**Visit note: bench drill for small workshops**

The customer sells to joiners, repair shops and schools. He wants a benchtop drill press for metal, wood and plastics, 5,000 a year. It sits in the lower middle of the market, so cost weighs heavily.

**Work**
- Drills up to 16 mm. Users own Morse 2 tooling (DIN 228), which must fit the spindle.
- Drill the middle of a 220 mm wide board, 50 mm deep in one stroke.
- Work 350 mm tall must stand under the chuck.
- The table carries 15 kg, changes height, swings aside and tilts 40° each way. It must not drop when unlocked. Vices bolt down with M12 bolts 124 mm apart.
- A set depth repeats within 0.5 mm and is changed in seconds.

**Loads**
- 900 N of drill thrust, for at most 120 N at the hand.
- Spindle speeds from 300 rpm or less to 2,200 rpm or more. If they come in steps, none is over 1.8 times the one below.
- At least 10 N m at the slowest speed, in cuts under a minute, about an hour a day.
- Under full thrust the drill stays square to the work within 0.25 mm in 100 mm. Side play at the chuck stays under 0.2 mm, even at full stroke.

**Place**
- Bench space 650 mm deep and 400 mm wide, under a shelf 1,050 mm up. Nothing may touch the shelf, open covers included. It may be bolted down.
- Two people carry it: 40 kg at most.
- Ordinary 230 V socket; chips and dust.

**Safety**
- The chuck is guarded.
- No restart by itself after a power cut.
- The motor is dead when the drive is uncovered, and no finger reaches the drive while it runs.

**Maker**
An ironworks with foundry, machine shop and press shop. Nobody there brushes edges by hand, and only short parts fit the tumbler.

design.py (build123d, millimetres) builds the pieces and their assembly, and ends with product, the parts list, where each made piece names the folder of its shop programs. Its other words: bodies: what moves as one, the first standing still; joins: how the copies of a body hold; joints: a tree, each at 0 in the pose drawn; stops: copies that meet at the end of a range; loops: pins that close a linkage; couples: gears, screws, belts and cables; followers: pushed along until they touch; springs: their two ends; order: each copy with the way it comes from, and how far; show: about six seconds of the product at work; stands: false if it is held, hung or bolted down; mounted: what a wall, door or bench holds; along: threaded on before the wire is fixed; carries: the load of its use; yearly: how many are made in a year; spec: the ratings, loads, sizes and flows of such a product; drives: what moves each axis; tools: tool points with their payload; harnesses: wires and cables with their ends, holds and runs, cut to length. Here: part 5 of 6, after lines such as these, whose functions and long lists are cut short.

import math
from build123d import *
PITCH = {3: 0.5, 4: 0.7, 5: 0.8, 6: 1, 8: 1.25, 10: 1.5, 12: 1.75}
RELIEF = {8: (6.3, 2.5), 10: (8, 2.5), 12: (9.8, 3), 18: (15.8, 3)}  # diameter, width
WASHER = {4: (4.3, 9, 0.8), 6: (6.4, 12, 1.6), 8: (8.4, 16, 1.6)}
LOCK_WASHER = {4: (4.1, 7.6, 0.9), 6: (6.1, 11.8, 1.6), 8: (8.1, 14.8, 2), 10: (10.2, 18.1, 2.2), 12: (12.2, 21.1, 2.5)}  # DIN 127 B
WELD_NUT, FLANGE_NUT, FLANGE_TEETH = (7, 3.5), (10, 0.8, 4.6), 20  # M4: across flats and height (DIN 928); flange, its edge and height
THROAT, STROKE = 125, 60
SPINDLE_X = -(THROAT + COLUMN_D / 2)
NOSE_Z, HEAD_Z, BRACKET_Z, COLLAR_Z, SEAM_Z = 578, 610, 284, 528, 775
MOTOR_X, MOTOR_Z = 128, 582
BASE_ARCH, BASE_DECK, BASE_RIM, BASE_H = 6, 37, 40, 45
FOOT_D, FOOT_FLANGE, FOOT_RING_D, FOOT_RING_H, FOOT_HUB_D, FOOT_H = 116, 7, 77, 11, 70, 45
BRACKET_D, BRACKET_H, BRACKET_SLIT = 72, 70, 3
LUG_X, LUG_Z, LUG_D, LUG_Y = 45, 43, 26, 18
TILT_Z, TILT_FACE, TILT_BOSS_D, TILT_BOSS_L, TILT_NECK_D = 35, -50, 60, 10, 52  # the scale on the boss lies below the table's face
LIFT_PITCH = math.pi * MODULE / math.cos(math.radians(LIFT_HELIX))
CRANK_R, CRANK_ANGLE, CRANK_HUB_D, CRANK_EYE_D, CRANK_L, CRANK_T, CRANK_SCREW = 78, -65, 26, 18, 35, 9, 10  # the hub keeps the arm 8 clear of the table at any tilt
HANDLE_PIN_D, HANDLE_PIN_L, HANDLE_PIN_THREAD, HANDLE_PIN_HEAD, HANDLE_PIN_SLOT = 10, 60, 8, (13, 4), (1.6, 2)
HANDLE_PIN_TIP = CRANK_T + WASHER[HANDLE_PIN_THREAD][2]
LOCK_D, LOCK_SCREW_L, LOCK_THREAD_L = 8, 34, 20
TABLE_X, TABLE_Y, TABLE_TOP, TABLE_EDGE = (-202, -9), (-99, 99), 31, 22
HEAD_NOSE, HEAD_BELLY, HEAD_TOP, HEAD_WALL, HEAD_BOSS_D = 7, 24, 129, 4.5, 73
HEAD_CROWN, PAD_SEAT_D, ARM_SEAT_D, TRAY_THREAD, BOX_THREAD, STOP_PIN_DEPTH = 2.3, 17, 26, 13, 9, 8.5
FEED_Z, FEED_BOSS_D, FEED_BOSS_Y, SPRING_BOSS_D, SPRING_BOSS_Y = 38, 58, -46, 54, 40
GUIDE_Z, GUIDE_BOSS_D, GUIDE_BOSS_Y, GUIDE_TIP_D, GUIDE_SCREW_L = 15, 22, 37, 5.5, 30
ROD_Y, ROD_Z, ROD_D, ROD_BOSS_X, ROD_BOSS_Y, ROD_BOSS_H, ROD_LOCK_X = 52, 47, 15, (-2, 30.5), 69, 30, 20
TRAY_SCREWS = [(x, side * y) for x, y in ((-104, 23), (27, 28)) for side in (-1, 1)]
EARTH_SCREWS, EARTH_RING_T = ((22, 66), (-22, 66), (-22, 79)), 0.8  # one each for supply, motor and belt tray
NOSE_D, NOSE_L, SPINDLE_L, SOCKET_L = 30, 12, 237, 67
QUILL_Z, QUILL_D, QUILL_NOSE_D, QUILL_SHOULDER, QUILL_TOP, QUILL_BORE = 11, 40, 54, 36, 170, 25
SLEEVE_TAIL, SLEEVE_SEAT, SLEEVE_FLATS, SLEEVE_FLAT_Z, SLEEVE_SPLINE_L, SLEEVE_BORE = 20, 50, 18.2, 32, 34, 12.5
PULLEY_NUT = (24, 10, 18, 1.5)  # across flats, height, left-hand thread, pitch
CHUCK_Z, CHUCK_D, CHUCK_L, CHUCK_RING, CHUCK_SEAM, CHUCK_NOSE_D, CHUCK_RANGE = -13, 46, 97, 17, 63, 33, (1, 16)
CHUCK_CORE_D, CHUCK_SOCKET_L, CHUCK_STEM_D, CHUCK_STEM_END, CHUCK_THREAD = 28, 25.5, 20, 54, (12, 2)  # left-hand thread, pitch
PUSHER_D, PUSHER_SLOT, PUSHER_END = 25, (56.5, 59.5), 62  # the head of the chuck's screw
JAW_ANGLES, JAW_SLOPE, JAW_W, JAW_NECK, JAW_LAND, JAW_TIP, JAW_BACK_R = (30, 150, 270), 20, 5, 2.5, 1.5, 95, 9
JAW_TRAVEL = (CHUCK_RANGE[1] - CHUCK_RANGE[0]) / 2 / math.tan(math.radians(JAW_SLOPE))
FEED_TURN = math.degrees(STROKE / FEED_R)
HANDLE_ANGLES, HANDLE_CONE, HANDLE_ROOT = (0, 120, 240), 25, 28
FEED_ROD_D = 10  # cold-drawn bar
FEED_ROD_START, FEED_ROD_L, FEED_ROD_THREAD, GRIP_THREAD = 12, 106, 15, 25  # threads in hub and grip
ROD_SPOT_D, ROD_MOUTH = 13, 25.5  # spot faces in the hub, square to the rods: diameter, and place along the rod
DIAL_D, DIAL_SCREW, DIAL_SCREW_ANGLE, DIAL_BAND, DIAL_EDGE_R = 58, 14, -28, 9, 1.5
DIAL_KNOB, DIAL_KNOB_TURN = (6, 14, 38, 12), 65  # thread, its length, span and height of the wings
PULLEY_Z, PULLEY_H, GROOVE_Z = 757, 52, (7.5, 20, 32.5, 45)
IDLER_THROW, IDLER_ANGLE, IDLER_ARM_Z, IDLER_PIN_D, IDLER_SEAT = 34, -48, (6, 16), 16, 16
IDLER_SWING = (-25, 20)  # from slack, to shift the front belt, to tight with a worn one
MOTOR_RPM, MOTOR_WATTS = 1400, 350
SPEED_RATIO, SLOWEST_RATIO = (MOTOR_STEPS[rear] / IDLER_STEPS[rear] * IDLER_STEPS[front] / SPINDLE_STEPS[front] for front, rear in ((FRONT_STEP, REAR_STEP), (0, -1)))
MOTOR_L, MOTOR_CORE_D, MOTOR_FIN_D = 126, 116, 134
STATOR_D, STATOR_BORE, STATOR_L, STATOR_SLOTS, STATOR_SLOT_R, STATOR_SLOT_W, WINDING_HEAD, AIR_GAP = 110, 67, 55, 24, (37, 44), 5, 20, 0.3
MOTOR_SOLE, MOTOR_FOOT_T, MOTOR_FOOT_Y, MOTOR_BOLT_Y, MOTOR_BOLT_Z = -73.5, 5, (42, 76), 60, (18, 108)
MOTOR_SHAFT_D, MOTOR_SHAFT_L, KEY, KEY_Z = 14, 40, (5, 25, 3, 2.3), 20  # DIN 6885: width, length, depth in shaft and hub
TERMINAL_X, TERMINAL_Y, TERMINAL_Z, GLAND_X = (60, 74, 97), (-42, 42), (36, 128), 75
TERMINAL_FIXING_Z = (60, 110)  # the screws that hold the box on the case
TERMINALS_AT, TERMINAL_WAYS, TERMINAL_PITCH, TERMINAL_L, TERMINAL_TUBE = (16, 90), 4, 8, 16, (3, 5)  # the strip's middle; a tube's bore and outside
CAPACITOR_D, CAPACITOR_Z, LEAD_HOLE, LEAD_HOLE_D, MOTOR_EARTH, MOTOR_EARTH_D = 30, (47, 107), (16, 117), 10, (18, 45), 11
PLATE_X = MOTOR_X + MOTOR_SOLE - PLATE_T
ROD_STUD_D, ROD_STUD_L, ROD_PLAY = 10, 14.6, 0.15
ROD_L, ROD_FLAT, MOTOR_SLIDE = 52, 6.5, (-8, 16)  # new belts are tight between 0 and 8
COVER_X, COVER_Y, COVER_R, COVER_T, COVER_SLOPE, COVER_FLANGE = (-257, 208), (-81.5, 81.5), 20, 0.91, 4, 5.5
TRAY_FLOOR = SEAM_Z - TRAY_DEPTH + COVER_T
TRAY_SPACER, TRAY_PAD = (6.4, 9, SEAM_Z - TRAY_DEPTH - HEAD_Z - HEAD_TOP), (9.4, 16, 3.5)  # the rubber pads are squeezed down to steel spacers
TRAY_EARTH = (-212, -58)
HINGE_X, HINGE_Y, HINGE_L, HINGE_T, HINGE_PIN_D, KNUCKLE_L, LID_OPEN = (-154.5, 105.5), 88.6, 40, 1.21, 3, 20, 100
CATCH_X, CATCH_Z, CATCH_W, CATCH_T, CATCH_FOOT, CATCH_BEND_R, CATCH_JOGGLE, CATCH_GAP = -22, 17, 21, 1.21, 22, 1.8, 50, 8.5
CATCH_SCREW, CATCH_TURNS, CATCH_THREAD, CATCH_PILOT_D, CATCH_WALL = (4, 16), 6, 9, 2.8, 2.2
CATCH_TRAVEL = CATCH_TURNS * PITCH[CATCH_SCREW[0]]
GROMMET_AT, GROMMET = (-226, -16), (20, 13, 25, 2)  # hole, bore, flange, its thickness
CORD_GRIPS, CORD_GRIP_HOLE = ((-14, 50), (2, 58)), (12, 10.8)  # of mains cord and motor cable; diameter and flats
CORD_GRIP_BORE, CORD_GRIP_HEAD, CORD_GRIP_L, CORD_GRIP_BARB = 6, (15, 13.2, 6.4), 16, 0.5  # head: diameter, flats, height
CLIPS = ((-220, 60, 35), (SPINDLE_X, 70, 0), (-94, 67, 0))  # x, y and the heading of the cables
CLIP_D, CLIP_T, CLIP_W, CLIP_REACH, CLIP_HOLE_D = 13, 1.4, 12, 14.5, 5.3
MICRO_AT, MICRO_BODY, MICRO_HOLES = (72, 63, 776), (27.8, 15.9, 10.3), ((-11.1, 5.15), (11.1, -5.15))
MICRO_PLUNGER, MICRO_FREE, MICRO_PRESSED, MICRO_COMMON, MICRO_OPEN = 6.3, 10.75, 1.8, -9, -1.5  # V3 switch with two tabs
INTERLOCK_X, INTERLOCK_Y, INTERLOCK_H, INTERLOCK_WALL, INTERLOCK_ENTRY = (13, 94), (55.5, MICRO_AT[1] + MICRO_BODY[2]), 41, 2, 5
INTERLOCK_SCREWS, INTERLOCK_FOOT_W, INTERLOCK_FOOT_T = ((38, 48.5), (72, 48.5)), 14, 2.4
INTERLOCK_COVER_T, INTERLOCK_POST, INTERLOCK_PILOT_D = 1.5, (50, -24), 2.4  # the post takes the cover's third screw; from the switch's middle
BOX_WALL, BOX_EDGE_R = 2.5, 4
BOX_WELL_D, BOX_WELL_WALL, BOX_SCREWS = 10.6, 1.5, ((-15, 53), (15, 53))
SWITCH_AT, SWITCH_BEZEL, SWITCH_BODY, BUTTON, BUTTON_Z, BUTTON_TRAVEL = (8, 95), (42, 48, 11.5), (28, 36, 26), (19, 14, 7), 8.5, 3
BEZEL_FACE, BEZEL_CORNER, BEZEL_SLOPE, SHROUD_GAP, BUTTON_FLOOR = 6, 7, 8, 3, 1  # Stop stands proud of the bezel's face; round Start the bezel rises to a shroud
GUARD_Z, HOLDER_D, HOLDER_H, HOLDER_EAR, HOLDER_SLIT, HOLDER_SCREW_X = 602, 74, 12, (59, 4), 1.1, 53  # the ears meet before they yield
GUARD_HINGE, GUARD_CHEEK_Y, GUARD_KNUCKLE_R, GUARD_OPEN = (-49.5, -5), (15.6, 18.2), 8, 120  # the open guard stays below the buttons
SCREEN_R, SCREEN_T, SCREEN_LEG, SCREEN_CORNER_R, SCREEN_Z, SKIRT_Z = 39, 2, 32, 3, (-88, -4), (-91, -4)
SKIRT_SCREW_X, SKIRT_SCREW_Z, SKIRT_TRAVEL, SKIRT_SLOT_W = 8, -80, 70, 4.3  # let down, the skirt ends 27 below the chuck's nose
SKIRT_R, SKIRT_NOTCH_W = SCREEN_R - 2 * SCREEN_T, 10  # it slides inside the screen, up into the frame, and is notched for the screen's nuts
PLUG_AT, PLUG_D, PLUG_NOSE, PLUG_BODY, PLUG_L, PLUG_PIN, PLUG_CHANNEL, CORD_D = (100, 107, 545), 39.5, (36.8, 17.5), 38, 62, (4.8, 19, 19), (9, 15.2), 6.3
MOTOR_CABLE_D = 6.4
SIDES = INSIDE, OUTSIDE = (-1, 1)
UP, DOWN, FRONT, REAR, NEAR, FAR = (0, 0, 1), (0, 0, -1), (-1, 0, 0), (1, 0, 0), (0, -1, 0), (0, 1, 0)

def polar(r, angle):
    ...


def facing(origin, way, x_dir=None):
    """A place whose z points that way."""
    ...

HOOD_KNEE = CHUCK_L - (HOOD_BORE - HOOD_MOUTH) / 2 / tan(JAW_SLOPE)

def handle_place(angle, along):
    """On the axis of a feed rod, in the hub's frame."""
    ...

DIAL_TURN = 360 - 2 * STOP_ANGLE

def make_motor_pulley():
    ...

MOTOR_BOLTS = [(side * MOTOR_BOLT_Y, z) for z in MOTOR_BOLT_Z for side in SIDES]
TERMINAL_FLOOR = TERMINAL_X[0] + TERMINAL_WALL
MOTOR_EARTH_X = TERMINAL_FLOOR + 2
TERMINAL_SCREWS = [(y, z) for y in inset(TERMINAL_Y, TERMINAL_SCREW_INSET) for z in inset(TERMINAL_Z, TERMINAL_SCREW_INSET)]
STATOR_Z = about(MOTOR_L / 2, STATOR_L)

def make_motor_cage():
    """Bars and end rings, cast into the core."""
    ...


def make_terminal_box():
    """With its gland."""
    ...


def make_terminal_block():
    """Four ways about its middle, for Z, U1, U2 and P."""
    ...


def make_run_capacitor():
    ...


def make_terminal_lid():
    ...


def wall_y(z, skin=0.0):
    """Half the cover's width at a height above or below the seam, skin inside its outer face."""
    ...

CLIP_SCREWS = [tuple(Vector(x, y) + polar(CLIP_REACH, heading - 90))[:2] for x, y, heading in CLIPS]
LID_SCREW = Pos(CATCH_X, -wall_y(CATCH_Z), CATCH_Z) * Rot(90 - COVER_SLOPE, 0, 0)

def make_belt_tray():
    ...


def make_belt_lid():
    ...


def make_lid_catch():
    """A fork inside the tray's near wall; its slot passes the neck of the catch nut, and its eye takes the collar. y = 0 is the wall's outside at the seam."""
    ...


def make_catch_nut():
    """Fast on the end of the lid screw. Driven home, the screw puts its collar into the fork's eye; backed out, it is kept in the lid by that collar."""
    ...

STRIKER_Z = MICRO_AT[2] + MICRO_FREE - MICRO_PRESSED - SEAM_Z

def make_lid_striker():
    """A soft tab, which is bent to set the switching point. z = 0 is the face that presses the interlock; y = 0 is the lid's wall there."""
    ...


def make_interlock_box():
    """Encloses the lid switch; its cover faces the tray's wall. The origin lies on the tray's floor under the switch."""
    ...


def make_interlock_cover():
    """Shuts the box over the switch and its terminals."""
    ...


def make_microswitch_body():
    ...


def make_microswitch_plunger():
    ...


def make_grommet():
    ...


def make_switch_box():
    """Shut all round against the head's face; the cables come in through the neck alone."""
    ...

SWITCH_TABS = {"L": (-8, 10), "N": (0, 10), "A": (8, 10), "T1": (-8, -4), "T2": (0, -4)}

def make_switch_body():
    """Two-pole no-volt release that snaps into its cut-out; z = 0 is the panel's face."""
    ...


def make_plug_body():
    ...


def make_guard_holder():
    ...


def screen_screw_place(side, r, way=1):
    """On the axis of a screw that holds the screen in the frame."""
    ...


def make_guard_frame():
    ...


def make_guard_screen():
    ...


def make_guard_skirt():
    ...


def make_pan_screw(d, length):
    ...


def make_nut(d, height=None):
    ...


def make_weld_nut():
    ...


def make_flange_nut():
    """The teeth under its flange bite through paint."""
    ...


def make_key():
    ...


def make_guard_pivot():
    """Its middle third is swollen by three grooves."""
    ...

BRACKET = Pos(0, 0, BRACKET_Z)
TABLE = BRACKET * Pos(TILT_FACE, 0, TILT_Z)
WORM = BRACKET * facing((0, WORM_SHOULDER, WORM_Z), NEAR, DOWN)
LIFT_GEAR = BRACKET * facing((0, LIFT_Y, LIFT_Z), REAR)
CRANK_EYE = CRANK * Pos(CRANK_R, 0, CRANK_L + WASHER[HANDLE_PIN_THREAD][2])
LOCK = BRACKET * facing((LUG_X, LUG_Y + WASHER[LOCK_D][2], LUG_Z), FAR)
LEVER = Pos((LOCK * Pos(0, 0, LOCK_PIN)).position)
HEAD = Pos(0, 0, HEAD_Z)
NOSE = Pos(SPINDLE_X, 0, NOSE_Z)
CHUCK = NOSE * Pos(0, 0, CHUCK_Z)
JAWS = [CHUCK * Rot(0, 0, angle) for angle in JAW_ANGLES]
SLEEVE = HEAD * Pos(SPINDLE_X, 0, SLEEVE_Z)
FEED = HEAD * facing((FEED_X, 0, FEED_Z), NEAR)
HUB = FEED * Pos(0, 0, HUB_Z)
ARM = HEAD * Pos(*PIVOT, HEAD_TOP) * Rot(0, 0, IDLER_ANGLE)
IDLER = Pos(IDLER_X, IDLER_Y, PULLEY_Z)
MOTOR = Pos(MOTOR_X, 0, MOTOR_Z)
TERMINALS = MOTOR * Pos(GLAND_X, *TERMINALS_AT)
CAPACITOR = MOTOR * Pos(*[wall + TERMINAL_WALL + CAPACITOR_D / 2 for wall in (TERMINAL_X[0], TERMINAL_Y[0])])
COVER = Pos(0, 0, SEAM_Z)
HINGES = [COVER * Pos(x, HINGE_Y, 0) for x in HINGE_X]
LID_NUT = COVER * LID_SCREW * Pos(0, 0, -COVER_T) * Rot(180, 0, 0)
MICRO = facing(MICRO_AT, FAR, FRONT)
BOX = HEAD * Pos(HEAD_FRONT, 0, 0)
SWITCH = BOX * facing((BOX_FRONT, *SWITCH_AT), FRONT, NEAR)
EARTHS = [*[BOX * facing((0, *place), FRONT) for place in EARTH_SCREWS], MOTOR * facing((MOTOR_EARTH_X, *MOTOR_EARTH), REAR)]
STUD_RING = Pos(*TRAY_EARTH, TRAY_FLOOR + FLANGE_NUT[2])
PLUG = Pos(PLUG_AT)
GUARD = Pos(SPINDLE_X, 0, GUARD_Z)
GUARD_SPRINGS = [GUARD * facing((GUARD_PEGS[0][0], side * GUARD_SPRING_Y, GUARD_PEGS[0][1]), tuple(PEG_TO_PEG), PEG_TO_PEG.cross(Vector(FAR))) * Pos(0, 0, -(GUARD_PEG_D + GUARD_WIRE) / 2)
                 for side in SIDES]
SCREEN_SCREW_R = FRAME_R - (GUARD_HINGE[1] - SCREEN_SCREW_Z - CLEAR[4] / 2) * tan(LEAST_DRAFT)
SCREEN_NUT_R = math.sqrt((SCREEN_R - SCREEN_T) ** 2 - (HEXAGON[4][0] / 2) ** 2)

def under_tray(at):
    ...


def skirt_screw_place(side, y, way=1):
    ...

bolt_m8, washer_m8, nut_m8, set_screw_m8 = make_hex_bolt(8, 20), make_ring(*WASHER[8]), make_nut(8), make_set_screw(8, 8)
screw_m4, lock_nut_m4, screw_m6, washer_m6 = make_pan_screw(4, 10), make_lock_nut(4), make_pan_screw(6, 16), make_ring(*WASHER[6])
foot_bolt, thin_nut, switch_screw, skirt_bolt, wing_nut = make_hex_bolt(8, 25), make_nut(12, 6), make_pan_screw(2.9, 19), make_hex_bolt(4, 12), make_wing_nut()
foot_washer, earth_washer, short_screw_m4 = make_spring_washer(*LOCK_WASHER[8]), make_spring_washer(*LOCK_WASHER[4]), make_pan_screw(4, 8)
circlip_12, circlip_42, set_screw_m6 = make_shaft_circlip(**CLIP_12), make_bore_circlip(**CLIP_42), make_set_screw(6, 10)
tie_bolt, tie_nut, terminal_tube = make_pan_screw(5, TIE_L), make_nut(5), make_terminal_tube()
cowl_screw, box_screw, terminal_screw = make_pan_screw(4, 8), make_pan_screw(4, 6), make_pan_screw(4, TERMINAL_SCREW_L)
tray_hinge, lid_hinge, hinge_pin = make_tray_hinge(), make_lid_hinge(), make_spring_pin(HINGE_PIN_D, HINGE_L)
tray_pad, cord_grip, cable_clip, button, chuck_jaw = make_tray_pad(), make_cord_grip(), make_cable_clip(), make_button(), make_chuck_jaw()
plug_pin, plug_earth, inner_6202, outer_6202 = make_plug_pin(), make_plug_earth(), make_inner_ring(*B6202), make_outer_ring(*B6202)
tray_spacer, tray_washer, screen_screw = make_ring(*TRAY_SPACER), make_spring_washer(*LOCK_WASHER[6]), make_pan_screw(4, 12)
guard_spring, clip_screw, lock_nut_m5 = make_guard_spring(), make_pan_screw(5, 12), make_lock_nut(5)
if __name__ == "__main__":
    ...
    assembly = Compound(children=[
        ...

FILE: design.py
        MOTOR * make_motor_cage(),  # Motor cage-1
        MOTOR * make_terminal_box(),  # Terminal box-1
        *[MOTOR * facing((TERMINAL_FLOOR, 0, z), REAR) * box_screw for z in TERMINAL_FIXING_Z],  # Terminal box screw
        TERMINALS * make_terminal_block(),  # Terminal block-1
        *[TERMINALS * place * terminal_tube for place in GridLocations(1, TERMINAL_PITCH, 1, TERMINAL_WAYS)],  # Terminal tube
        CAPACITOR * make_run_capacitor(),  # Run capacitor-1
        MOTOR * make_terminal_lid(),  # Terminal lid-1
        *[MOTOR * facing((TERMINAL_X[2], y, z), REAR) * terminal_screw for y, z in TERMINAL_SCREWS],  # Terminal lid screw
        *[facing((PLATE_X, y, MOTOR_Z + z), FRONT) * washer_m8 for y, z in MOTOR_BOLTS],  # Washer M8
        *[facing((PLATE_X - WASHER[8][2], y, MOTOR_Z + z), FRONT) * bolt_m8 for y, z in MOTOR_BOLTS],  # Motor bolt
        *[MOTOR * facing((MOTOR_SOLE + MOTOR_FOOT_T, y, z), REAR) * foot_washer for y, z in MOTOR_BOLTS],  # Foot lock washer
        *[MOTOR * facing((MOTOR_SOLE + MOTOR_FOOT_T + LOCK_WASHER[8][2], y, z), REAR) * nut_m8 for y, z in MOTOR_BOLTS],  # Nut M8
        Pos(MOTOR_X, 0, PULLEY_Z) * make_motor_pulley(),  # Motor pulley-1
        facing((MOTOR_X + MOTOR_SHAFT_D / 2 - KEY[2], 0, PULLEY_Z + KEY_Z), REAR) * make_key(),  # Motor key-1
        facing((MOTOR_X + MOTOR_SHAFT_D / 2 - KEY[2] + KEY[0] + 10, 0, PULLEY_Z + GROOVE_Z[1]), REAR) * set_screw_m6,  # Set screw M6-2

        COVER * make_belt_tray(),  # Belt tray-1
        *[HEAD * Pos(*at, HEAD_TOP) * tray_spacer for at in TRAY_SCREWS],  # Tray spacer
        *[HEAD * Pos(*at, HEAD_TOP + (TRAY_SPACER[2] - TRAY_PAD[2]) / 2) * tray_pad for at in TRAY_SCREWS],  # Tray pad
        *[Pos(*at, TRAY_FLOOR) * washer_m6 for at in TRAY_SCREWS],  # Washer M6
        *[Pos(*at, TRAY_FLOOR + WASHER[6][2]) * tray_washer for at in TRAY_SCREWS],  # Tray lock washer
        *[Pos(*at, TRAY_FLOOR + WASHER[6][2] + LOCK_WASHER[6][2]) * screw_m6 for at in TRAY_SCREWS],  # Tray screw
        COVER * make_belt_lid(),  # Belt lid-1
        *[place * Rot(0, 180, 0) * tray_hinge for place in HINGES],  # Tray hinge
        *[place * lid_hinge for place in HINGES],  # Lid hinge
        *[place * facing((HINGE_L / 2, 0, 0), REAR) * hinge_pin for place in HINGES],  # Hinge pin
        COVER * Pos(CATCH_X, COVER_Y[0], 0) * Rot(0, 0, 180) * make_lid_catch(),  # Lid catch-1
        COVER * LID_SCREW * make_pan_screw(*CATCH_SCREW),  # Lid screw-1
        LID_NUT * make_weld_nut(),  # Lid nut-1
        LID_NUT * Pos(0, 0, WELD_NUT[1] + CATCH_TRAVEL) * make_catch_nut(),  # Catch nut-1
        COVER * Pos(MICRO_AT[0] - MICRO_PLUNGER, wall_y(STRIKER_Z, COVER_T), STRIKER_Z) * make_lid_striker(),  # Lid striker-1
        Pos(*MICRO_AT[:2], TRAY_FLOOR) * make_interlock_box(),  # Interlock box-1
        MICRO * make_microswitch_body(),  # Microswitch body-1
        MICRO * Pos(0, -MICRO_PRESSED, 0) * make_microswitch_plunger(),  # Microswitch plunger-1
        MICRO * Pos(0, 0, MICRO_BODY[2]) * make_interlock_cover(),  # Interlock cover-1
        *[MICRO * Pos(*at, MICRO_BODY[2] + INTERLOCK_COVER_T) * switch_screw for at in MICRO_HOLES],  # Microswitch screw
        MICRO * Pos(*INTERLOCK_POST, MICRO_BODY[2] + INTERLOCK_COVER_T) * make_pan_screw(2.9, 9.5),  # Cover screw-1
        Pos(*GROMMET_AT, TRAY_FLOOR) * make_grommet(),  # Grommet-1
        *[under_tray(at) * cord_grip for at in CORD_GRIPS],  # Cord grip
        *[Pos(x, y, TRAY_FLOOR) * Rot(0, 0, heading - 90) * cable_clip for x, y, heading in CLIPS],  # Cable clip
        *[under_tray(at) * clip_screw for at in CLIP_SCREWS],  # Clip screw
        *[Pos(*at, TRAY_FLOOR + 2 * CLIP_T) * lock_nut_m5 for at in CLIP_SCREWS],  # Lock nut M5
        *[under_tray(at) * screw_m4 for at in INTERLOCK_SCREWS],  # Screw M4x10
        *[Pos(*at, TRAY_FLOOR + INTERLOCK_FOOT_T) * lock_nut_m4 for at in INTERLOCK_SCREWS],  # Lock nut M4

        BOX * make_switch_box(),  # Switch box-1
        *[BOX * facing((-BOX_WALL, y, z), FRONT) * screw_m4 for y, z in BOX_SCREWS],  # Screw M4x10
        *[place * Pos(0, 0, EARTH_RING_T) * earth_washer for place in EARTHS],  # Earth lock washer
        *[place * Pos(0, 0, EARTH_RING_T + LOCK_WASHER[4][2]) * short_screw_m4 for place in EARTHS],  # Earth screw
        under_tray(TRAY_EARTH) * screen_screw,  # Earth stud-1
        Pos(*TRAY_EARTH, TRAY_FLOOR) * make_flange_nut(),  # Serrated nut-1
        STUD_RING * Pos(0, 0, EARTH_RING_T) * earth_washer,  # Earth lock washer-5
        STUD_RING * Pos(0, 0, EARTH_RING_T + LOCK_WASHER[4][2]) * make_nut(4),  # Earth nut-1
        SWITCH * make_switch_body(),  # Switch body-1
        SWITCH * Pos(0, BUTTON_Z, BUTTON_FLOOR + BUTTON_TRAVEL) * button,  # Start button-1
        SWITCH * Pos(0, -BUTTON_Z, BUTTON_FLOOR + BUTTON_TRAVEL) * button,  # Stop button-1
        PLUG * make_plug_body(),  # Mains plug-1
        *[PLUG * Pos(side * PLUG_PIN[2] / 2, 0, 0) * plug_pin for side in SIDES],  # Plug pin
        *[PLUG * Rot(0, 0, angle) * plug_earth for angle in (0, 180)],  # Plug earth

        GUARD * make_guard_holder(),  # Guard holder-1
        GUARD * facing((HOLDER_SCREW_X, -HOLDER_EAR[1], HOLDER_H / 2), NEAR) * make_pan_screw(5, 16),  # Holder screw-1
        GUARD * facing((HOLDER_SCREW_X, HOLDER_EAR[1], HOLDER_H / 2), FAR) * lock_nut_m5,  # Lock nut M5-4
        GUARD * facing((GUARD_HINGE[0], 0, GUARD_HINGE[1]), NEAR) * make_guard_pivot(),  # Guard pivot-1
        GUARD * make_guard_frame(),  # Guard frame-1
        *[place * guard_spring for place in GUARD_SPRINGS],  # Guard spring
        GUARD * make_guard_screen(),  # Guard screen-1
        GUARD * make_guard_skirt(),  # Guard skirt-1
        *[GUARD * screen_screw_place(side, SCREEN_SCREW_R) * screen_screw for side in SIDES],  # Screw M4x12
        *[GUARD * screen_screw_place(side, SCREEN_NUT_R, -1) * lock_nut_m4 for side in SIDES],  # Lock nut M4
        *[skirt_screw_place(side, SKIRT_R, -1) * skirt_bolt for side in SIDES],  # Skirt bolt
        *[skirt_screw_place(side, SCREEN_R) * wing_nut for side in SIDES],  # Wing nut
    ])


# ======== The product

def at(place, *point):
    return [round(v, 3) for v in (place * Pos(*point or (0, 0, 0))).position]


def copies(name, first, last=None):
    return [f"{name}-{k}" for k in (range(first, last + 1) if last else range(1, first + 1))]


def thread(male, d, start, end, pitch=None, **more):
    start, end = (list(p) if hasattr(p, "__iter__") else [0, 0, p] for p in (start, end))
    return {"male": male, "d": d, "pitch": pitch or PITCH[d], "from": start, "to": end, **more}


def put(what, way=None, travel=60, **how):
    return {"put": [what] if isinstance(what, str) else what, **({"from": list(way), "travel": travel} if way else {}), **how}


def group(name, *steps):
    return {"group": name, "steps": list(steps)}


def outward(place):
    return tuple(Plane(place).z_dir)


WHITE, BLACK, COVER_GREY, RED = "#dddedb paint", "#222324 paint", "#3a3b3d paint", "#d8261c plastic"
MADE = {
    "Base": ("cast iron", BLACK), "Column foot": ("cast iron", BLACK), "Column": ("mild steel S235", "ground steel"),
    "Rack": ("steel C45", "steel"), "Rack collar": ("aluminium A356", "polished aluminium"),
    "Table bracket": ("cast iron", WHITE), "Table": ("cast iron", "#c9cac8 paint"), "Tilt scale": ("aluminium 5052-H32", "aluminium"),
    "Worm": ("steel C45", "steel"), "Lift gear": ("steel C45", "steel"), "Gear axle": ("steel C45", "steel"),
    "Crank": ("aluminium A380", BLACK), "Crank handle": ("PP", "black plastic"), "Handle pin": ("free-cutting steel 11SMnPb30", "blackened steel"),
    "Lock screw": ("steel C45", "blackened steel"), "Lock lever": ("steel C45", "blackened steel"), "Lever grip": ("rubber NBR", "black rubber"),
    "Head": ("cast iron", WHITE), "Quill": ("steel C45", "ground steel"), "Spindle": ("steel C45", "ground steel"), "Arbor": ("steel C45", "ground steel"),
    "Drive sleeve": ("steel C45", "steel"), "Bearing spacer": ("free-cutting steel 11SMnPb30", "steel"), "Outer spacer": ("mild steel S235", "steel"),
    "Pulley nut": ("free-cutting steel 11SMnPb30", "zinc steel"), "Pinion shaft": ("steel C45", "steel"), "Feed hub": ("cast iron", "chrome"), "Feed rod": ("steel C45", "chrome"),
    "Feed grip": ("bakelite", "black plastic"), "Grip cap": ("ABS", "black plastic"),
    "Depth dial": ("aluminium A380", "aluminium"), "Depth scale": ("aluminium 5052-H32", "black anodised aluminium"), "Pointer": ("steel DC01", "#a01822 paint"),
    "Spring cap": ("steel DC01", "chrome"), "Return spring": ("spring steel", "blackened steel"),
    "Spindle pulley": ("aluminium A356", COVER_GREY), "Idler pulley": ("aluminium A356", COVER_GREY), "Motor pulley": ("aluminium A356", COVER_GREY),
    "Idler arm": ("ductile iron", BLACK), "Idler pivot": ("steel C45", "blackened steel"), "Idler axle": ("steel C45", "blackened steel"),
    "Motor plate": ("mild steel S235", BLACK), "Motor rod": ("steel C45", "blackened steel"),
    "Belt tray": ("steel DC01", COVER_GREY), "Belt lid": ("steel DC01", COVER_GREY), "Tray hinge": ("steel DC01", COVER_GREY), "Lid hinge": ("steel DC01", COVER_GREY),
    "Lid catch": ("steel DC01", COVER_GREY), "Lid striker": ("steel DC01", COVER_GREY), "Catch nut": ("PA6", "black plastic"),
    "Tray pad": ("rubber NBR", "black rubber"), "Interlock box": ("ABS V0", "black plastic"), "Interlock cover": ("PC V0", "black plastic"), "Switch box": ("ABS V0", "#3a3b3d plastic"),
    "Guard holder": ("ABS", RED), "Guard frame": ("ABS", RED), "Guard screen": ("PC", "clear"), "Guard skirt": ("PC", "clear"), "Guard spring": ("spring steel", "zinc steel"),
}
THREADS = {
    "Head": [thread(False, 8, (SPINDLE_X, GUIDE_BOSS_Y, GUIDE_Z), (SPINDLE_X, QUILL_D / 2, GUIDE_Z))],
    "Table bracket": [thread(False, LOCK_D, (LUG_X, -BRACKET_SLIT / 2, LUG_Z), (LUG_X, -LUG_Y, LUG_Z))],
    "Lock screw": [thread(True, LOCK_D, LOCK_THREAD_L - LOCK_SCREW_L, -LOCK_SCREW_L)],
    "Crank": [thread(False, HANDLE_PIN_THREAD, (CRANK_R, 0, CRANK_L), (CRANK_R, 0, CRANK_L - CRANK_T))],
    "Handle pin": [thread(True, HANDLE_PIN_THREAD, -RELIEF[HANDLE_PIN_THREAD][1], -HANDLE_PIN_TIP)],
    "Drive sleeve": [thread(True, PULLEY_NUT[2], SLEEVE_SEAT - 1, SLEEVE_SEAT + PULLEY_NUT[1], PULLEY_NUT[3], left=True)],
    "Pulley nut": [thread(False, PULLEY_NUT[2], 0, PULLEY_NUT[1], PULLEY_NUT[3], left=True)],
    "Feed hub": [thread(False, FEED_ROD_D, at(handle_place(angle, ROD_MOUTH)), at(handle_place(angle, FEED_ROD_START))) for angle in HANDLE_ANGLES],
    "Feed rod": [thread(True, FEED_ROD_D, FEED_ROD_THREAD + 3, 0), thread(True, FEED_ROD_D, FEED_ROD_L - GRIP_THREAD, FEED_ROD_L)],
    "Feed grip": [thread(False, FEED_ROD_D, 0, GRIP_THREAD)],
    "Motor rod": [thread(True, ROD_STUD_D, -RELIEF[ROD_STUD_D][1], -ROD_STUD_L)],
}
STANDARD = {
    "Foot bolt": "ISO4017 M8x25", "Motor bolt": "ISO4017 M8x20", "Tilt bolt": "ISO4017 M12x35", "Skirt bolt": "ISO4017 M4x12",
    "Set screw M6": "ISO4026 M6x10", "Crank screw": "ISO4026 M6x12", "Head screw": "ISO4026 M8x8",
    "Screw M4x8": "ISO7045 M4x8", "Screw M4x10": "ISO7045 M4x10", "Screw M4x12": "ISO7045 M4x12", "Earth screw": "ISO7045 M4x8", "Earth stud": "ISO7045 M4x12",
    "Lid screw": "ISO7045 M4x16", "Clip screw": "ISO7045 M5x12", "Holder screw": "ISO7045 M5x16", "Tray screw": "ISO7045 M6x16",
    "Microswitch screw": "TAPPING 2.9x19", "Cover screw": "TAPPING 2.9x9.5", "Rod nut": "ISO4032 M10",
    "Earth nut": "ISO4032 M4", "Lock nut M4": "ISO10511 M4", "Lock nut M5": "ISO7040 M5", "Nut M8": "ISO4032 M8", "Cap nut": "ISO4035 M12x1.5", "Wing nut": "DIN315 M4",
    "Washer M6": "ISO7089 M6", "Washer M8": "ISO7089 M8", "Handle washer": "ISO7089 M8", "Buffer ring": "ORING 40x3",
    **{f"Bearing {number} {ring}": f"BEARING {number}" for number in (6004, 6005, 6201) for ring in ("inner", "outer")},
}
BLACKENED = ("Screw M4x8", "Screw M4x10", "Screw M4x12", "Lock nut M4", "Crank screw", "Handle washer", "Tray screw", "Washer M6", "Foot bolt", "Motor bolt", "Head screw", "Nut M8", "Washer M8",
             "Lid screw", "Clip screw", "Lock nut M5", "Rod nut")
MOTOR_NAME = "single-phase capacitor motor 230 V 350 W 1400 rpm, on feet 120 x 90, shaft 14 x 40, with thermal protector, both its ends on terminals"
CHUCK_NAME = "keyless drill chuck 1 to 16 mm, B16"
SWITCH_NAME = "no-volt release switch, two-pole, 250 V 8 A, with a fifth tab for its coil"
MICRO_NAME = "snap-action microswitch V3, plunger, normally open, 16 A 250 V, two tabs 4.8"
PLUG_NAME = "moulded mains plug CEE 7/7, 10 A 250 V, of a cord set 3 x 1 mm2"
UNITS = {  # as sold, material, finish, grams, threads
    "Mains plug": (PLUG_NAME, "pvc", "black plastic", 48), "Plug pin": (PLUG_NAME, "brass", "nickel", 3), "Plug earth": (PLUG_NAME, "brass", "nickel", 0.5),
    "Motor case": (MOTOR_NAME, "aluminium", "aluminium", 800, thread(False, 4, *[(MOTOR_EARTH_X - depth, *MOTOR_EARTH) for depth in (0, BOX_THREAD - 1)])),
    "Motor shield": (MOTOR_NAME, "aluminium", BLACK, 190), "Motor cowl": (MOTOR_NAME, "mild steel", BLACK, 220),
    "Motor stator": (MOTOR_NAME, "steel", "steel", 1950), "Motor winding": (MOTOR_NAME, "copper", "copper", 650), "Motor fan": (MOTOR_NAME, "pp", "white plastic", 35),
    "Motor rotor": (MOTOR_NAME, "steel C45", "blackened steel", 1700), "Motor bearing inner": (MOTOR_NAME, "steel", "steel", 14), "Motor bearing outer": (MOTOR_NAME, "steel", "steel", 31),
    "Terminal box": (MOTOR_NAME, "pa6", "black plastic", 50), "Terminal lid": (MOTOR_NAME, "pa6", "#303133 plastic", 40),
    "Motor fan shield": (MOTOR_NAME, "aluminium", BLACK, 200), "Motor cage": (MOTOR_NAME, "aluminium", "aluminium", 125),
    "Motor tie bolt": (MOTOR_NAME, "steel", "zinc steel", 24), "Motor tie nut": (MOTOR_NAME, "steel", "zinc steel", 1.2),
    "Cowl screw": (MOTOR_NAME, "steel", "blackened steel", 1.8), "Terminal lid screw": (MOTOR_NAME, "steel", "blackened steel", 4), "Terminal box screw": (MOTOR_NAME, "steel", "zinc steel", 1.6),
    "Terminal block": (MOTOR_NAME, "pa6", "white plastic", 7), "Terminal tube": (MOTOR_NAME, "brass", "brass", 2), "Run capacitor": (MOTOR_NAME, "pp", "white plastic", 55),
    "Chuck body": (CHUCK_NAME, "steel", "blackened steel", 165, thread(False, CHUCK_THREAD[0], -CHUCK_STEM_END, -CHUCK_SOCKET_L, CHUCK_THREAD[1], left=True)),
    "Chuck screw": (CHUCK_NAME, "steel", "ground steel", 47, thread(True, CHUCK_THREAD[0], -CHUCK_STEM_END, -CHUCK_SOCKET_L, CHUCK_THREAD[1], left=True)),
    "Chuck collar": (CHUCK_NAME, "steel", "blackened steel", 118), "Chuck sleeve": (CHUCK_NAME, "steel", "blackened steel", 195), "Chuck hood": (CHUCK_NAME, "steel", "blackened steel", 170),
    "Chuck balls": (CHUCK_NAME, "steel", "steel", 4), "Chuck guide": (CHUCK_NAME, "steel", "steel", 170), "Chuck jaw": (CHUCK_NAME, "steel", "ground steel", 12),
    "Switch body": (SWITCH_NAME, "pa6", "#e8c21a plastic", 75), "Start button": (SWITCH_NAME, "pa6", "#3c9a5c plastic", 2), "Stop button": (SWITCH_NAME, "pa6", RED, 2),
    "Microswitch body": (MICRO_NAME, "pbt", "black plastic", 6.1), "Microswitch plunger": (MICRO_NAME, "pbt", "red plastic", 0.1),
    "Front belt": ("raw-edge cogged V-belt ZX, 10 x 6, inside length 470", "rubber", "black rubber", 27),
    "Rear belt": ("raw-edge cogged V-belt ZX, 10 x 6, inside length 475", "rubber", "black rubber", 27),
    "Circlip 12": ("shaft circlip DIN 471 12 x 1, groove 11.5 x 1.1", "spring steel", "blackened spring steel", 0.5),
    "Circlip 15": ("shaft circlip DIN 471 15 x 1, groove 14.3 x 1.1", "spring steel", "blackened spring steel", 0.7),
    "Circlip 32": ("bore circlip DIN 472 32 x 1.2, groove 33.7 x 1.3", "spring steel", "blackened spring steel", 2.3),
    "Circlip 42": ("bore circlip DIN 472 42 x 1.75, groove 44.5 x 1.85", "spring steel", "blackened spring steel", 5.4),
    "Column pin": ("slotted spring pin ISO 8752 6 x 14, heavy duty, 26.04 kN", "spring steel", "blackened spring steel", 1.9),
    "Hub pin": ("slotted spring pin ISO 8752 5 x 28, heavy duty, 17.54 kN", "spring steel", "oiled spring steel", 2.6),
    "Stop pin": ("slotted spring pin ISO 8752 4 x 12, heavy duty, 11.24 kN", "spring steel", "oiled spring steel", 0.7),
    "Lever pin": ("slotted spring pin ISO 8752 3 x 12, heavy duty, 6.32 kN", "spring steel", "oiled spring steel", 0.4),
    "Hinge pin": ("slotted spring pin ISO 8752 3 x 40, heavy duty, 6.32 kN", "spring steel", "oiled spring steel", 1.35),
    "Guard pivot": ("centre-grooved pin ISO 8742 4 x 40, steel", "steel", "blackened steel", 3.9),
    "Scale pin": ("grooved pin 2.5 x 6, round head, steel, ISO 8746", "mild steel", "zinc steel", 0.34),
    "Spring washer": ("spring lock washer M12, DIN 127 B, 12.2 x 21.1 x 2.5", "zinc steel", "zinc steel", 4),
    "Rod lock washer": ("spring lock washer M10, DIN 127 B, 10.2 x 18.1 x 2.2", "spring steel", "blackened spring steel", 2.9),
    "Foot lock washer": ("spring lock washer M8, DIN 127 B, 8.1 x 14.8 x 2", "spring steel", "blackened spring steel", 1.7),
    "Tray lock washer": ("spring lock washer M6, DIN 127 B, 6.1 x 11.8 x 1.6", "spring steel", "blackened spring steel", 0.9),
    "Tray spacer": ("round spacer M6 x 3, bore 6.4, outside 9, steel", "steel", "zinc steel", 0.7),
    "Earth lock washer": ("spring lock washer M4, DIN 127 B, 4.1 x 7.6 x 0.9", "zinc steel", "zinc steel", 0.2),
    "Serrated nut": ("serrated flange nut M4, class 8, zinc plated", "steel, class 8", "zinc steel", 1.46, thread(False, 4, 0, FLANGE_NUT[2])),
    "Lid nut": ("square weld nut M4, DIN 928, plain steel", "mild steel", COVER_GREY, 1, thread(False, 4, 0, WELD_NUT[1])),
    "Motor key": ("parallel key DIN6885 A 5 x 5 x 25, steel C45", "steel C45", "bright steel", 4.7),
    "Guide screw": ("dog point set screw ISO 4028 M8 x 30", "steel", "zinc steel", 10, thread(True, 8, 0, 4 - GUIDE_SCREW_L)),
    "Motor knob": ("wing screw M8 x 20, dog point, plastic head", "steel", "black plastic", 16, thread(True, 8, 0, -18)),
    "Dial knob": ("wing screw M6 x 14, hardened cup point, plastic head 38 across", "steel", "black plastic", 8, thread(True, DIAL_KNOB[0], 0, -DIAL_KNOB[1])),
    "Grommet": ("rubber grommet for a 20 mm hole, 20 x 13, 1 mm panel", "rubber", "black rubber", 2),
    "Cord grip": ("strain relief bushing, hole 12 x 10.8, round cord 6", "pa6", "black plastic", 1.56),
    "Cable clip": ("nylon P-clip 13 mm, 12 wide, M5, black", "pa6", "black plastic", 1.43),
}
pieces = {name: {"folder": name.lower().replace(" ", "_"), "material": material, "finish": finish} for name, (material, finish) in MADE.items()}
pieces |= {name: {"bought": size, **({"finish": "blackened steel"} if name in BLACKENED else {})} for name, size in STANDARD.items()}
pieces |= {name: {"bought": sold, "material": material, "finish": finish, "grams": grams, **({"threads": threads} if threads else {})} for name, (sold, material, finish, grams, *threads) in UNITS.items()}
for name, threads in THREADS.items():
    pieces[name]["threads"] = threads
for name in ("Front belt", "Rear belt", "Grommet", "Cable clip", "Return spring", "Circlip 12", "Circlip 15", "Circlip 32", "Circlip 42"):
    pieces[name]["flexible"] = True

STATOR_PARTS = ["Motor case-1", "Motor stator-1", "Motor winding-1", "Motor shield-1", "Motor fan shield-1", *copies("Motor bearing outer", 2), *copies("Motor tie bolt", 3),
                *copies("Motor tie nut", 3), "Motor cowl-1", *copies("Cowl screw", 3), "Terminal box-1", *copies("Terminal box screw", 2), "Terminal block-1", *copies("Terminal tube", TERMINAL_WAYS), "Run capacitor-1"]
ROTOR_PARTS = ["Motor rotor-1", "Motor cage-1", *copies("Motor bearing inner", 2), "Motor fan-1"]
CHUCK_PARTS = [*[f"Chuck {part}-1" for part in ("body", "collar", "balls", "sleeve", "hood", "guide", "screw")], *copies("Chuck jaw", 3)]
LIFT_RANGE = [BASE_H + FOOT_H - BRACKET_Z, NOSE_Z + CHUCK_Z - CHUCK_L - BRACKET_Z - TILT_Z - TABLE_TOP]
CRANK_RANGE = [360 * mm / LIFT_PITCH for mm in LIFT_RANGE]
CHUCK_TURN, JAW_STROKE = 360 * JAW_TRAVEL / CHUCK_THREAD[1], JAW_TRAVEL / math.cos(math.radians(JAW_SLOPE))
HOLE_TURN = FEED_TURN * 55 / STROKE
LOCK_TURNS = math.ceil((LOCK_SCREW_L - LUG_Y - WASHER[LOCK_D][2] - BRACKET_SLIT / 2) / PITCH[LOCK_D])
LID_UNLOCKED = 360 * CATCH_TURNS
MOTOR_TORQUE = MOTOR_WATTS / (MOTOR_RPM * math.pi / 30)
SPINDLE_TORQUE, SLOWEST_TORQUE = (round(0.9 * MOTOR_TORQUE / ratio, 1) for ratio in (SPEED_RATIO, SLOWEST_RATIO))
THRUST, TABLE_KG = 1000, 20
TABLE_MIDDLE = at(TABLE, SPINDLE_X - TILT_FACE, 0, TABLE_TOP)


def joint(name, kind, on, moves, place, axis, span=None, **more):
    return {"name": name, "type": kind, "on": on, "moves": moves, "at": place, "axis": list(axis), **({"range": list(span)} if span else {}), **more}


def terminal(copy, by, place, out, **more):
    return {"on": copy, "by": by, "at": place, "out": list(out), **more}


# Supply: 230 V 50 Hz, 2.2 A, from a wall socket that is fused at 16 A; of the 2 m cord only the length to the hanging plug is drawn
# Mains cord 3 x 1, anchored by a cord grip in the belt tray: N to the no-volt release switch, PE to an earth screw of its own in the head.
# Interlock: L goes by a splice and the cable 2 x 0.75 through the lid's microswitch, and comes back as L1 to the switch. With the lid open neither motor nor coil has a feed, even while Start is held.
# Motor, 350 W: U1 and U2 from T1 and T2 of the switch, and PE from the head's second earth screw to the one in its case, by the motor cable 4 x 0.75.
# In the terminal box the main winding lies between U1 and P, the auxiliary winding between Z and P, the 8 uF run capacitor between U1 and Z, and the thermal protector between P and U2.
# Holding coil: from T1 to the switch's tab A, and by the motor cable's fourth core to P. An open lid or a tripped protector drops the switch, and only Start closes it again.
# Belt tray: bonded from the head's third earth screw to a stud, whose serrated nut bites through the paint.
AMPS, AUX_AMPS, COIL_AMPS = 2.2, 0.9, 0.02
PLUG_PARTS = ["Mains plug-1", *copies("Plug pin", 2), *copies("Plug earth", 2)]
CLIP_Z = TRAY_FLOOR + CLIP_D / 2 + CLIP_T
CORD_GRIP_Z = TRAY_FLOOR - COVER_T - CORD_GRIP_HEAD[2] + CORD_GRIP_L / 2
TAB_ROOT = -SWITCH_BODY[2] - 1
HARNESS = {
    "name": "Mains",
    "after": "Mains plug-1",
    "ends": {
        "plug": terminal("Mains plug-1", "mould", at(PLUG, 0, 0, PLUG_L), UP),
        "jackets": {"by": "strip", "at": [-222, -16, 712], "along": [0.3, 0, -1]},
        "switch": terminal("Switch body-1", "spade 6.3", at(SWITCH, 0, 3, TAB_ROOT), REAR, pins={name: at(SWITCH, *tab, TAB_ROOT) for name, tab in SWITCH_TABS.items()}),
        "live splice": {"by": "splice", "at": [-222, -22, 682], "along": list(DOWN)},
        **{name: terminal(f"Earth screw-{k}", "ring M4", at(place), out, row=list(FRONT))
           for k, (name, place, out) in enumerate(zip(("supply earth", "motor bond", "tray bond"), EARTHS, (NEAR, FAR, UP)), 1)},
        "tray earth": terminal("Earth stud-1", "ring M4", at(STUD_RING), (*polar(1, 135), 0), row=list(UP)),
        "lid jacket": {"by": "strip", "at": [INTERLOCK_X[0] + 20, MICRO_AT[1] + 5, MICRO_AT[2] - INTERLOCK_ENTRY], "along": list(REAR)},
        "common": terminal("Microswitch body-1", "spade 4.8", at(MICRO, MICRO_COMMON, -MICRO_BODY[1] / 2 - 1, MICRO_BODY[2] / 2), DOWN),
        "open": terminal("Microswitch body-1", "spade 4.8", at(MICRO, MICRO_BODY[0] / 2 + 1, MICRO_OPEN, MICRO_BODY[2] / 2), FRONT),
        "motor jacket": {"by": "strip", "body": "motor", "at": at(MOTOR, GLAND_X, 0, TERMINAL_Z[0] + 8), "along": list(UP)},
        "motor": terminal("Terminal block-1", "ferrule", at(TERMINALS, 0, TERMINAL_PITCH / 2, -TERMINAL_L / 2), DOWN, row=list(FAR), pitch=TERMINAL_PITCH),
        "motor earth": terminal("Earth screw-4", "ring M4", at(EARTHS[3]), UP, row=list(REAR)),
    },
    "holds": {
        **{f"clip {k}": {"by": f"Cable clip-{k}", "at": [x, y, CLIP_Z], "along": [*polar(1, heading), 0]} for k, (x, y, heading) in enumerate(CLIPS, 1)},
        **{f"grip {k}": {"by": f"Cord grip-{k}", "at": [x, y, CORD_GRIP_Z], "along": list(UP)} for k, (x, y) in enumerate(CORD_GRIPS, 1)},
        "front": {"at": [-234, 10, 768], "along": [-0.25, 1, 0]},
        "gland": {"by": "Terminal box-1", "at": at(MOTOR, GLAND_X, 0, TERMINAL_Z[0] - 15), "along": list(UP)},
    },
    "runs": [
        ["jackets", 60, [-196, -10, 698], "switch"],
        ["jackets", 32, "live splice"],
        ["jackets", 95, [-208, -12, 680], [-192, -2, 672], "supply earth"],
        ["jackets", 70, [-204, -2, 684], "motor bond"],
        ["jackets", 65, [-204, -24, 700], [-190, -24, 712], "tray bond"],
        ["jackets", 74, [*GROMMET_AT, 745], "front", 63, [-238, 38, 757], "clip 1", 68, "clip 2", 61, "clip 3"],
        ["front", 80, [-243, -12, 762], "tray earth"],
        ["clip 3", 131, [-45, 68, 756], [-5, 68, 770], "lid jacket"],
        ["lid jacket", 13, "open"],
        ["lid jacket", 65, [65, 68, 750], "common"],
        ["clip 3", 110, [-35, 55, 771], "grip 1", 220, [-4, 64, 706], [36, 100, 690], "plug"],
        ["clip 3", 125, [-21, 63, 774], "grip 2"],
        ["grip 2", 420, [12, 72, 712], [45, 92, 700], [72, 90, 635], [105, 82, 570], [165, 68, 545], [215, 48, 536], [240, 22, 548], [230, 4, 570], [208, 0, 582], "gland", 23, "motor jacket"],
        ["motor jacket", 41, "motor"],
        ["motor jacket", 62, at(MOTOR, GLAND_X - 7, 3, 74), "motor earth"],
    ],

    "wires": [
        ["L", "jackets.1", "live splice.1", "1 mm2 brown", AMPS], ["N", "jackets.2", "switch.N", "1 mm2 blue", AMPS], ["PE", "jackets.3", "supply earth.1", "1 mm2 green-yellow"],
        ["U1", "jackets.4", "switch.T1", "0.75 mm2 brown", AMPS], ["U2", "jackets.5", "switch.T2", "0.75 mm2 blue", AMPS], ["P", "jackets.6", "switch.A", "0.75 mm2 black", COIL_AMPS],
        ["PE", "jackets.7", "motor bond.1", "0.75 mm2 green-yellow"], ["PE", "tray bond.1", "tray earth.1", "1 mm2 green-yellow"],
        ["L", "jackets.8", "live splice.1", "0.75 mm2 brown", AMPS], ["L1", "jackets.9", "switch.L", "0.75 mm2 black", AMPS],
        ["L", "lid jacket.1", "common.1", "0.75 mm2 brown", AMPS], ["L1", "lid jacket.2", "open.1", "0.75 mm2 black", AMPS],
        ["U1", "motor jacket.1", "motor.1", "0.75 mm2 brown", AMPS], ["U2", "motor jacket.2", "motor.2", "0.75 mm2 blue", AMPS], ["P", "motor jacket.3", "motor.3", "0.75 mm2 black", COIL_AMPS],
        ["PE", "motor jacket.4", "motor earth.1", "0.75 mm2 green-yellow"],
    ],
    "cables": [
        {"kind": "3x1 cable", "d": CORD_D, "from": "plug", "to": "jackets", "cores": [["L", "1", "1", "brown", AMPS], ["N", "2", "2", "blue", AMPS], ["PE", "3", "3", "green-yellow"]]},
        {"kind": "4x0.75 cable", "d": MOTOR_CABLE_D, "from": "jackets", "to": "motor jacket",
         "cores": [["U1", "4", "1", "brown", AMPS], ["U2", "5", "2", "blue", AMPS], ["P", "6", "3", "black", COIL_AMPS], ["PE", "7", "4", "green-yellow"]]},
        {"kind": "2x0.75 cable", "d": 5.6, "from": "jackets", "to": "lid jacket", "cores": [["L", "8", "1", "brown", AMPS], ["L1", "9", "2", "black", AMPS]]},
    ],
}
MOTOR_LEADS = {
    "name": "Motor leads",
    "after": "Run capacitor-1",
    "ends": {
        "winding": terminal("Motor winding-1", "lead", at(MOTOR, 45, LEAD_HOLE[0], STATOR_Z[1] + WINDING_HEAD + 2.3), (0.8, 0, 0.6), row=list(FAR), pitch=2),
        "strip": terminal("Terminal block-1", "ferrule", at(TERMINALS, 0, 0, TERMINAL_L / 2), UP, row=list(FAR), pitch=TERMINAL_PITCH),
        "capacitor": terminal("Run capacitor-1", "lead", at(CAPACITOR, 6, 0, CAPACITOR_Z[1]), UP, row=list(REAR), pitch=4),
    },
    "runs": [["winding", 40, at(MOTOR, TERMINAL_X[0], *LEAD_HOLE), "strip"], ["capacitor", 60, at(MOTOR, GLAND_X + 7, -5, LEAD_HOLE[1] + 2), "strip"]],
    "wires": [
        ["Z", "winding.1", "strip.1", "0.5 mm2 red", AUX_AMPS], ["U1", "winding.2", "strip.2", "0.5 mm2 brown", AMPS], ["U2", "winding.3", "strip.3", "0.5 mm2 blue", AMPS],
        ["P", "winding.4", "strip.4", "0.5 mm2 white", COIL_AMPS], ["Z", "capacitor.1", "strip.1", "0.5 mm2 black", AUX_AMPS], ["U1", "capacitor.2", "strip.2", "0.5 mm2 black", AUX_AMPS],
    ],
}

product = {
    "name": "Benchtop drill press",
    "yearly": 5000,
    "pieces": pieces,
    "bodies": {
        "frame": ["Base-1"],
        "rack": ["Rack-1"],
        "bracket": ["Table bracket-1", "Gear axle-1", "Tilt scale-1", *copies("Scale pin", 2), "Washer M8-1", "Spring washer-1", "Tilt bolt-1"],
        "crank": ["Worm-1", "Crank-1", "Crank screw-1", "Handle washer-1", "Handle pin-1"],
        "crank handle": ["Crank handle-1"],
        "lift gear": ["Lift gear-1"],
        "lock": ["Lock screw-1"],
        "lock lever": ["Lock lever-1", "Lever pin-1", "Lever grip-1"],
        "table": ["Table-1"],
        "feed": ["Pinion shaft-1", "Feed hub-1", "Hub pin-1", *copies("Feed rod", 3), *copies("Feed grip", 3), *copies("Grip cap", 3), *copies("Cap nut", 2)],
        "dial": ["Depth dial-1", "Depth scale-1", "Dial knob-1"],
        "quill": ["Quill-1", "Buffer ring-1", "Bearing 6005 outer-1", "Bearing 6201 outer-1", "Guard holder-1", "Holder screw-1", "Lock nut M5-4"],
        "spindle": ["Spindle-1", "Bearing 6005 inner-1", "Bearing 6201 inner-1", "Circlip 12-1", "Arbor-1", "Chuck body-1", "Chuck collar-1", "Chuck balls-1"],
        "chuck sleeve": ["Chuck sleeve-1", "Chuck hood-1", "Chuck guide-1"],
        "chuck screw": ["Chuck screw-1"],
        **{f"jaw {k}": [jaw] for k, jaw in enumerate(copies("Chuck jaw", 3), 1)},
        "spindle pulley": ["Drive sleeve-1", *copies("Bearing 6004 inner", 2), "Bearing spacer-1", "Spindle pulley-1", "Pulley nut-1"],
        "idler arm": ["Idler arm-1", "Idler pivot-1", "Circlip 15-1", "Idler axle-1", *copies("Bearing 6201 inner", 2, 3), "Circlip 12-2"],
        "idler": ["Idler pulley-1", *copies("Bearing 6201 outer", 2, 3), "Circlip 32-1"],
        "motor": ["Motor plate-1", *copies("Motor rod", 2), *copies("Rod lock washer", 2), *copies("Rod nut", 2), *STATOR_PARTS, *copies("Washer M8", 2, 5), *copies("Motor bolt", 4), *copies("Nut M8", 2, 5),
                  *copies("Foot lock washer", 5, 8), "Earth lock washer-4", "Earth screw-4", "Terminal lid-1", *copies("Terminal lid screw", 4)],
        "rotor": [*ROTOR_PARTS, "Motor pulley-1", "Motor key-1", "Set screw M6-2"],
        "lid": ["Belt lid-1", *copies("Lid hinge", 2), "Lid nut-1", "Lid striker-1"],
        "lid lock": ["Lid screw-1", "Catch nut-1"],
        "plunger": ["Microswitch plunger-1"],
        "start": ["Start button-1"],
        "stop": ["Stop button-1"],
        "guard": ["Guard frame-1", "Guard pivot-1", "Guard screen-1", *copies("Screw M4x12", 2), *copies("Lock nut M4", 3, 4), *copies("Skirt bolt", 2), *copies("Wing nut", 2)],
        "skirt": ["Guard skirt-1"],
        "plug": PLUG_PARTS,
    },
    "joints": [
        joint("feed", "hinge", "frame", "feed", at(FEED), NEAR, (0, FEED_TURN)),
        joint("quill", "slide", "frame", "quill", at(HEAD, SPINDLE_X, 0, FEED_Z), DOWN, (0, STROKE)),
        joint("depth dial", "hinge", "feed", "dial", at(HUB, 0, 0, DIAL_SCREW), NEAR, (0, DIAL_TURN), holds_by=["Dial knob-1", "Feed hub-1"]),
        joint("spindle", "hinge", "quill", "spindle", at(NOSE, 0, 0, NOSE_L), DOWN),
        joint("chuck", "hinge", "spindle", "chuck sleeve", at(CHUCK, 0, 0, -CHUCK_SOCKET_L), UP, (0, CHUCK_TURN)),
        joint("chuck screw", "slide", "chuck sleeve", "chuck screw", at(CHUCK, 0, 0, -PUSHER_SLOT[0]), DOWN, (0, JAW_TRAVEL)),
        *[joint(f"jaw {k}", "slide", "chuck sleeve", f"jaw {k}", at(place, PUSHER_D / 2, 0, -HOOD_KNEE), outward(place * Rot(0, 180 + JAW_SLOPE, 0)), (0, JAW_STROKE)) for k, place in enumerate(JAWS, 1)],
        joint("spindle pulley", "hinge", "frame", "spindle pulley", at(SLEEVE), DOWN),
        joint("idler arm", "hinge", "frame", "idler arm", at(ARM), UP, IDLER_SWING),
        joint("idler", "hinge", "idler arm", "idler", at(IDLER, 0, 0, IDLER_SEAT), DOWN),
        joint("motor slide", "slide", "frame", "motor", at(HEAD, ROD_LOCK_X, -ROD_Y, ROD_Z), REAR, MOTOR_SLIDE, holds_by=["Motor knob-1", "Motor rod-1"]),
        joint("rotor", "hinge", "motor", "rotor", at(MOTOR, 0, 0, MOTOR_L), DOWN),
        joint("table swing", "hinge", "frame", "rack", at(BRACKET), UP),  # it is the bracket that turns, takes the rack along and is held by the table lock
        joint("table lift", "slide", "rack", "bracket", at(BRACKET), UP, LIFT_RANGE, holds_by=["Table bracket-1", "Column-1"]),  # swung clear of the chuck, it rises to the rack's last tooth
        joint("crank", "hinge", "bracket", "crank", at(WORM), NEAR, CRANK_RANGE),
        joint("crank handle", "hinge", "crank", "crank handle", at(CRANK_EYE), NEAR),
        joint("lift gear", "hinge", "bracket", "lift gear", at(LIFT_GEAR), FRONT),
        joint("table lock", "screw", "bracket", "lock", at(LOCK), FAR, (0, 360 * LOCK_TURNS), pitch=PITCH[LOCK_D], comes_out=True, after={"lock lever": 90}),
        joint("lock lever", "hinge", "lock", "lock lever", at(LEVER), REAR, (0, 180), holds_by="hand"),
        joint("table tilt", "hinge", "bracket", "table", at(TABLE), REAR, holds_by=["Table-1", "Table bracket-1"]),  # it has no stop; the scale reads 45 degrees each way
        joint("lid", "hinge", "frame", "lid", at(HINGES[0]), FRONT, (0, LID_OPEN), holds_by=["Catch nut-1", "Lid catch-1"], after={"lid lock": LID_UNLOCKED}),
        joint("lid lock", "screw", "lid", "lid lock", at(LID_NUT), outward(LID_SCREW), (0, LID_UNLOCKED), pitch=PITCH[CATCH_SCREW[0]]),
        joint("interlock", "slide", "frame", "plunger", at(MICRO, MICRO_PLUNGER, MICRO_FREE, MICRO_BODY[2] / 2), UP, (0, MICRO_PRESSED)),
        joint("start", "slide", "frame", "start", at(SWITCH, 0, BUTTON_Z, 0), REAR, (0, BUTTON_TRAVEL)),
        joint("stop", "slide", "frame", "stop", at(SWITCH, 0, -BUTTON_Z, 0), REAR, (0, BUTTON_TRAVEL)),
        joint("plug", "ball", "frame", "plug", at(PLUG, 0, 0, PLUG_L), UP, slack=True),  # it hangs on its cord
        joint("guard", "hinge", "quill", "guard", at(GUARD, GUARD_HINGE[0], 0, GUARD_HINGE[1]), FAR, (0, GUARD_OPEN)),
        joint("guard skirt", "slide", "guard", "skirt", at(GUARD, SKIRT_SCREW_X, 0, SKIRT_SCREW_Z), DOWN, (0, SKIRT_TRAVEL), holds_by=["Guard screen-1", "Guard skirt-1"]),
    ],
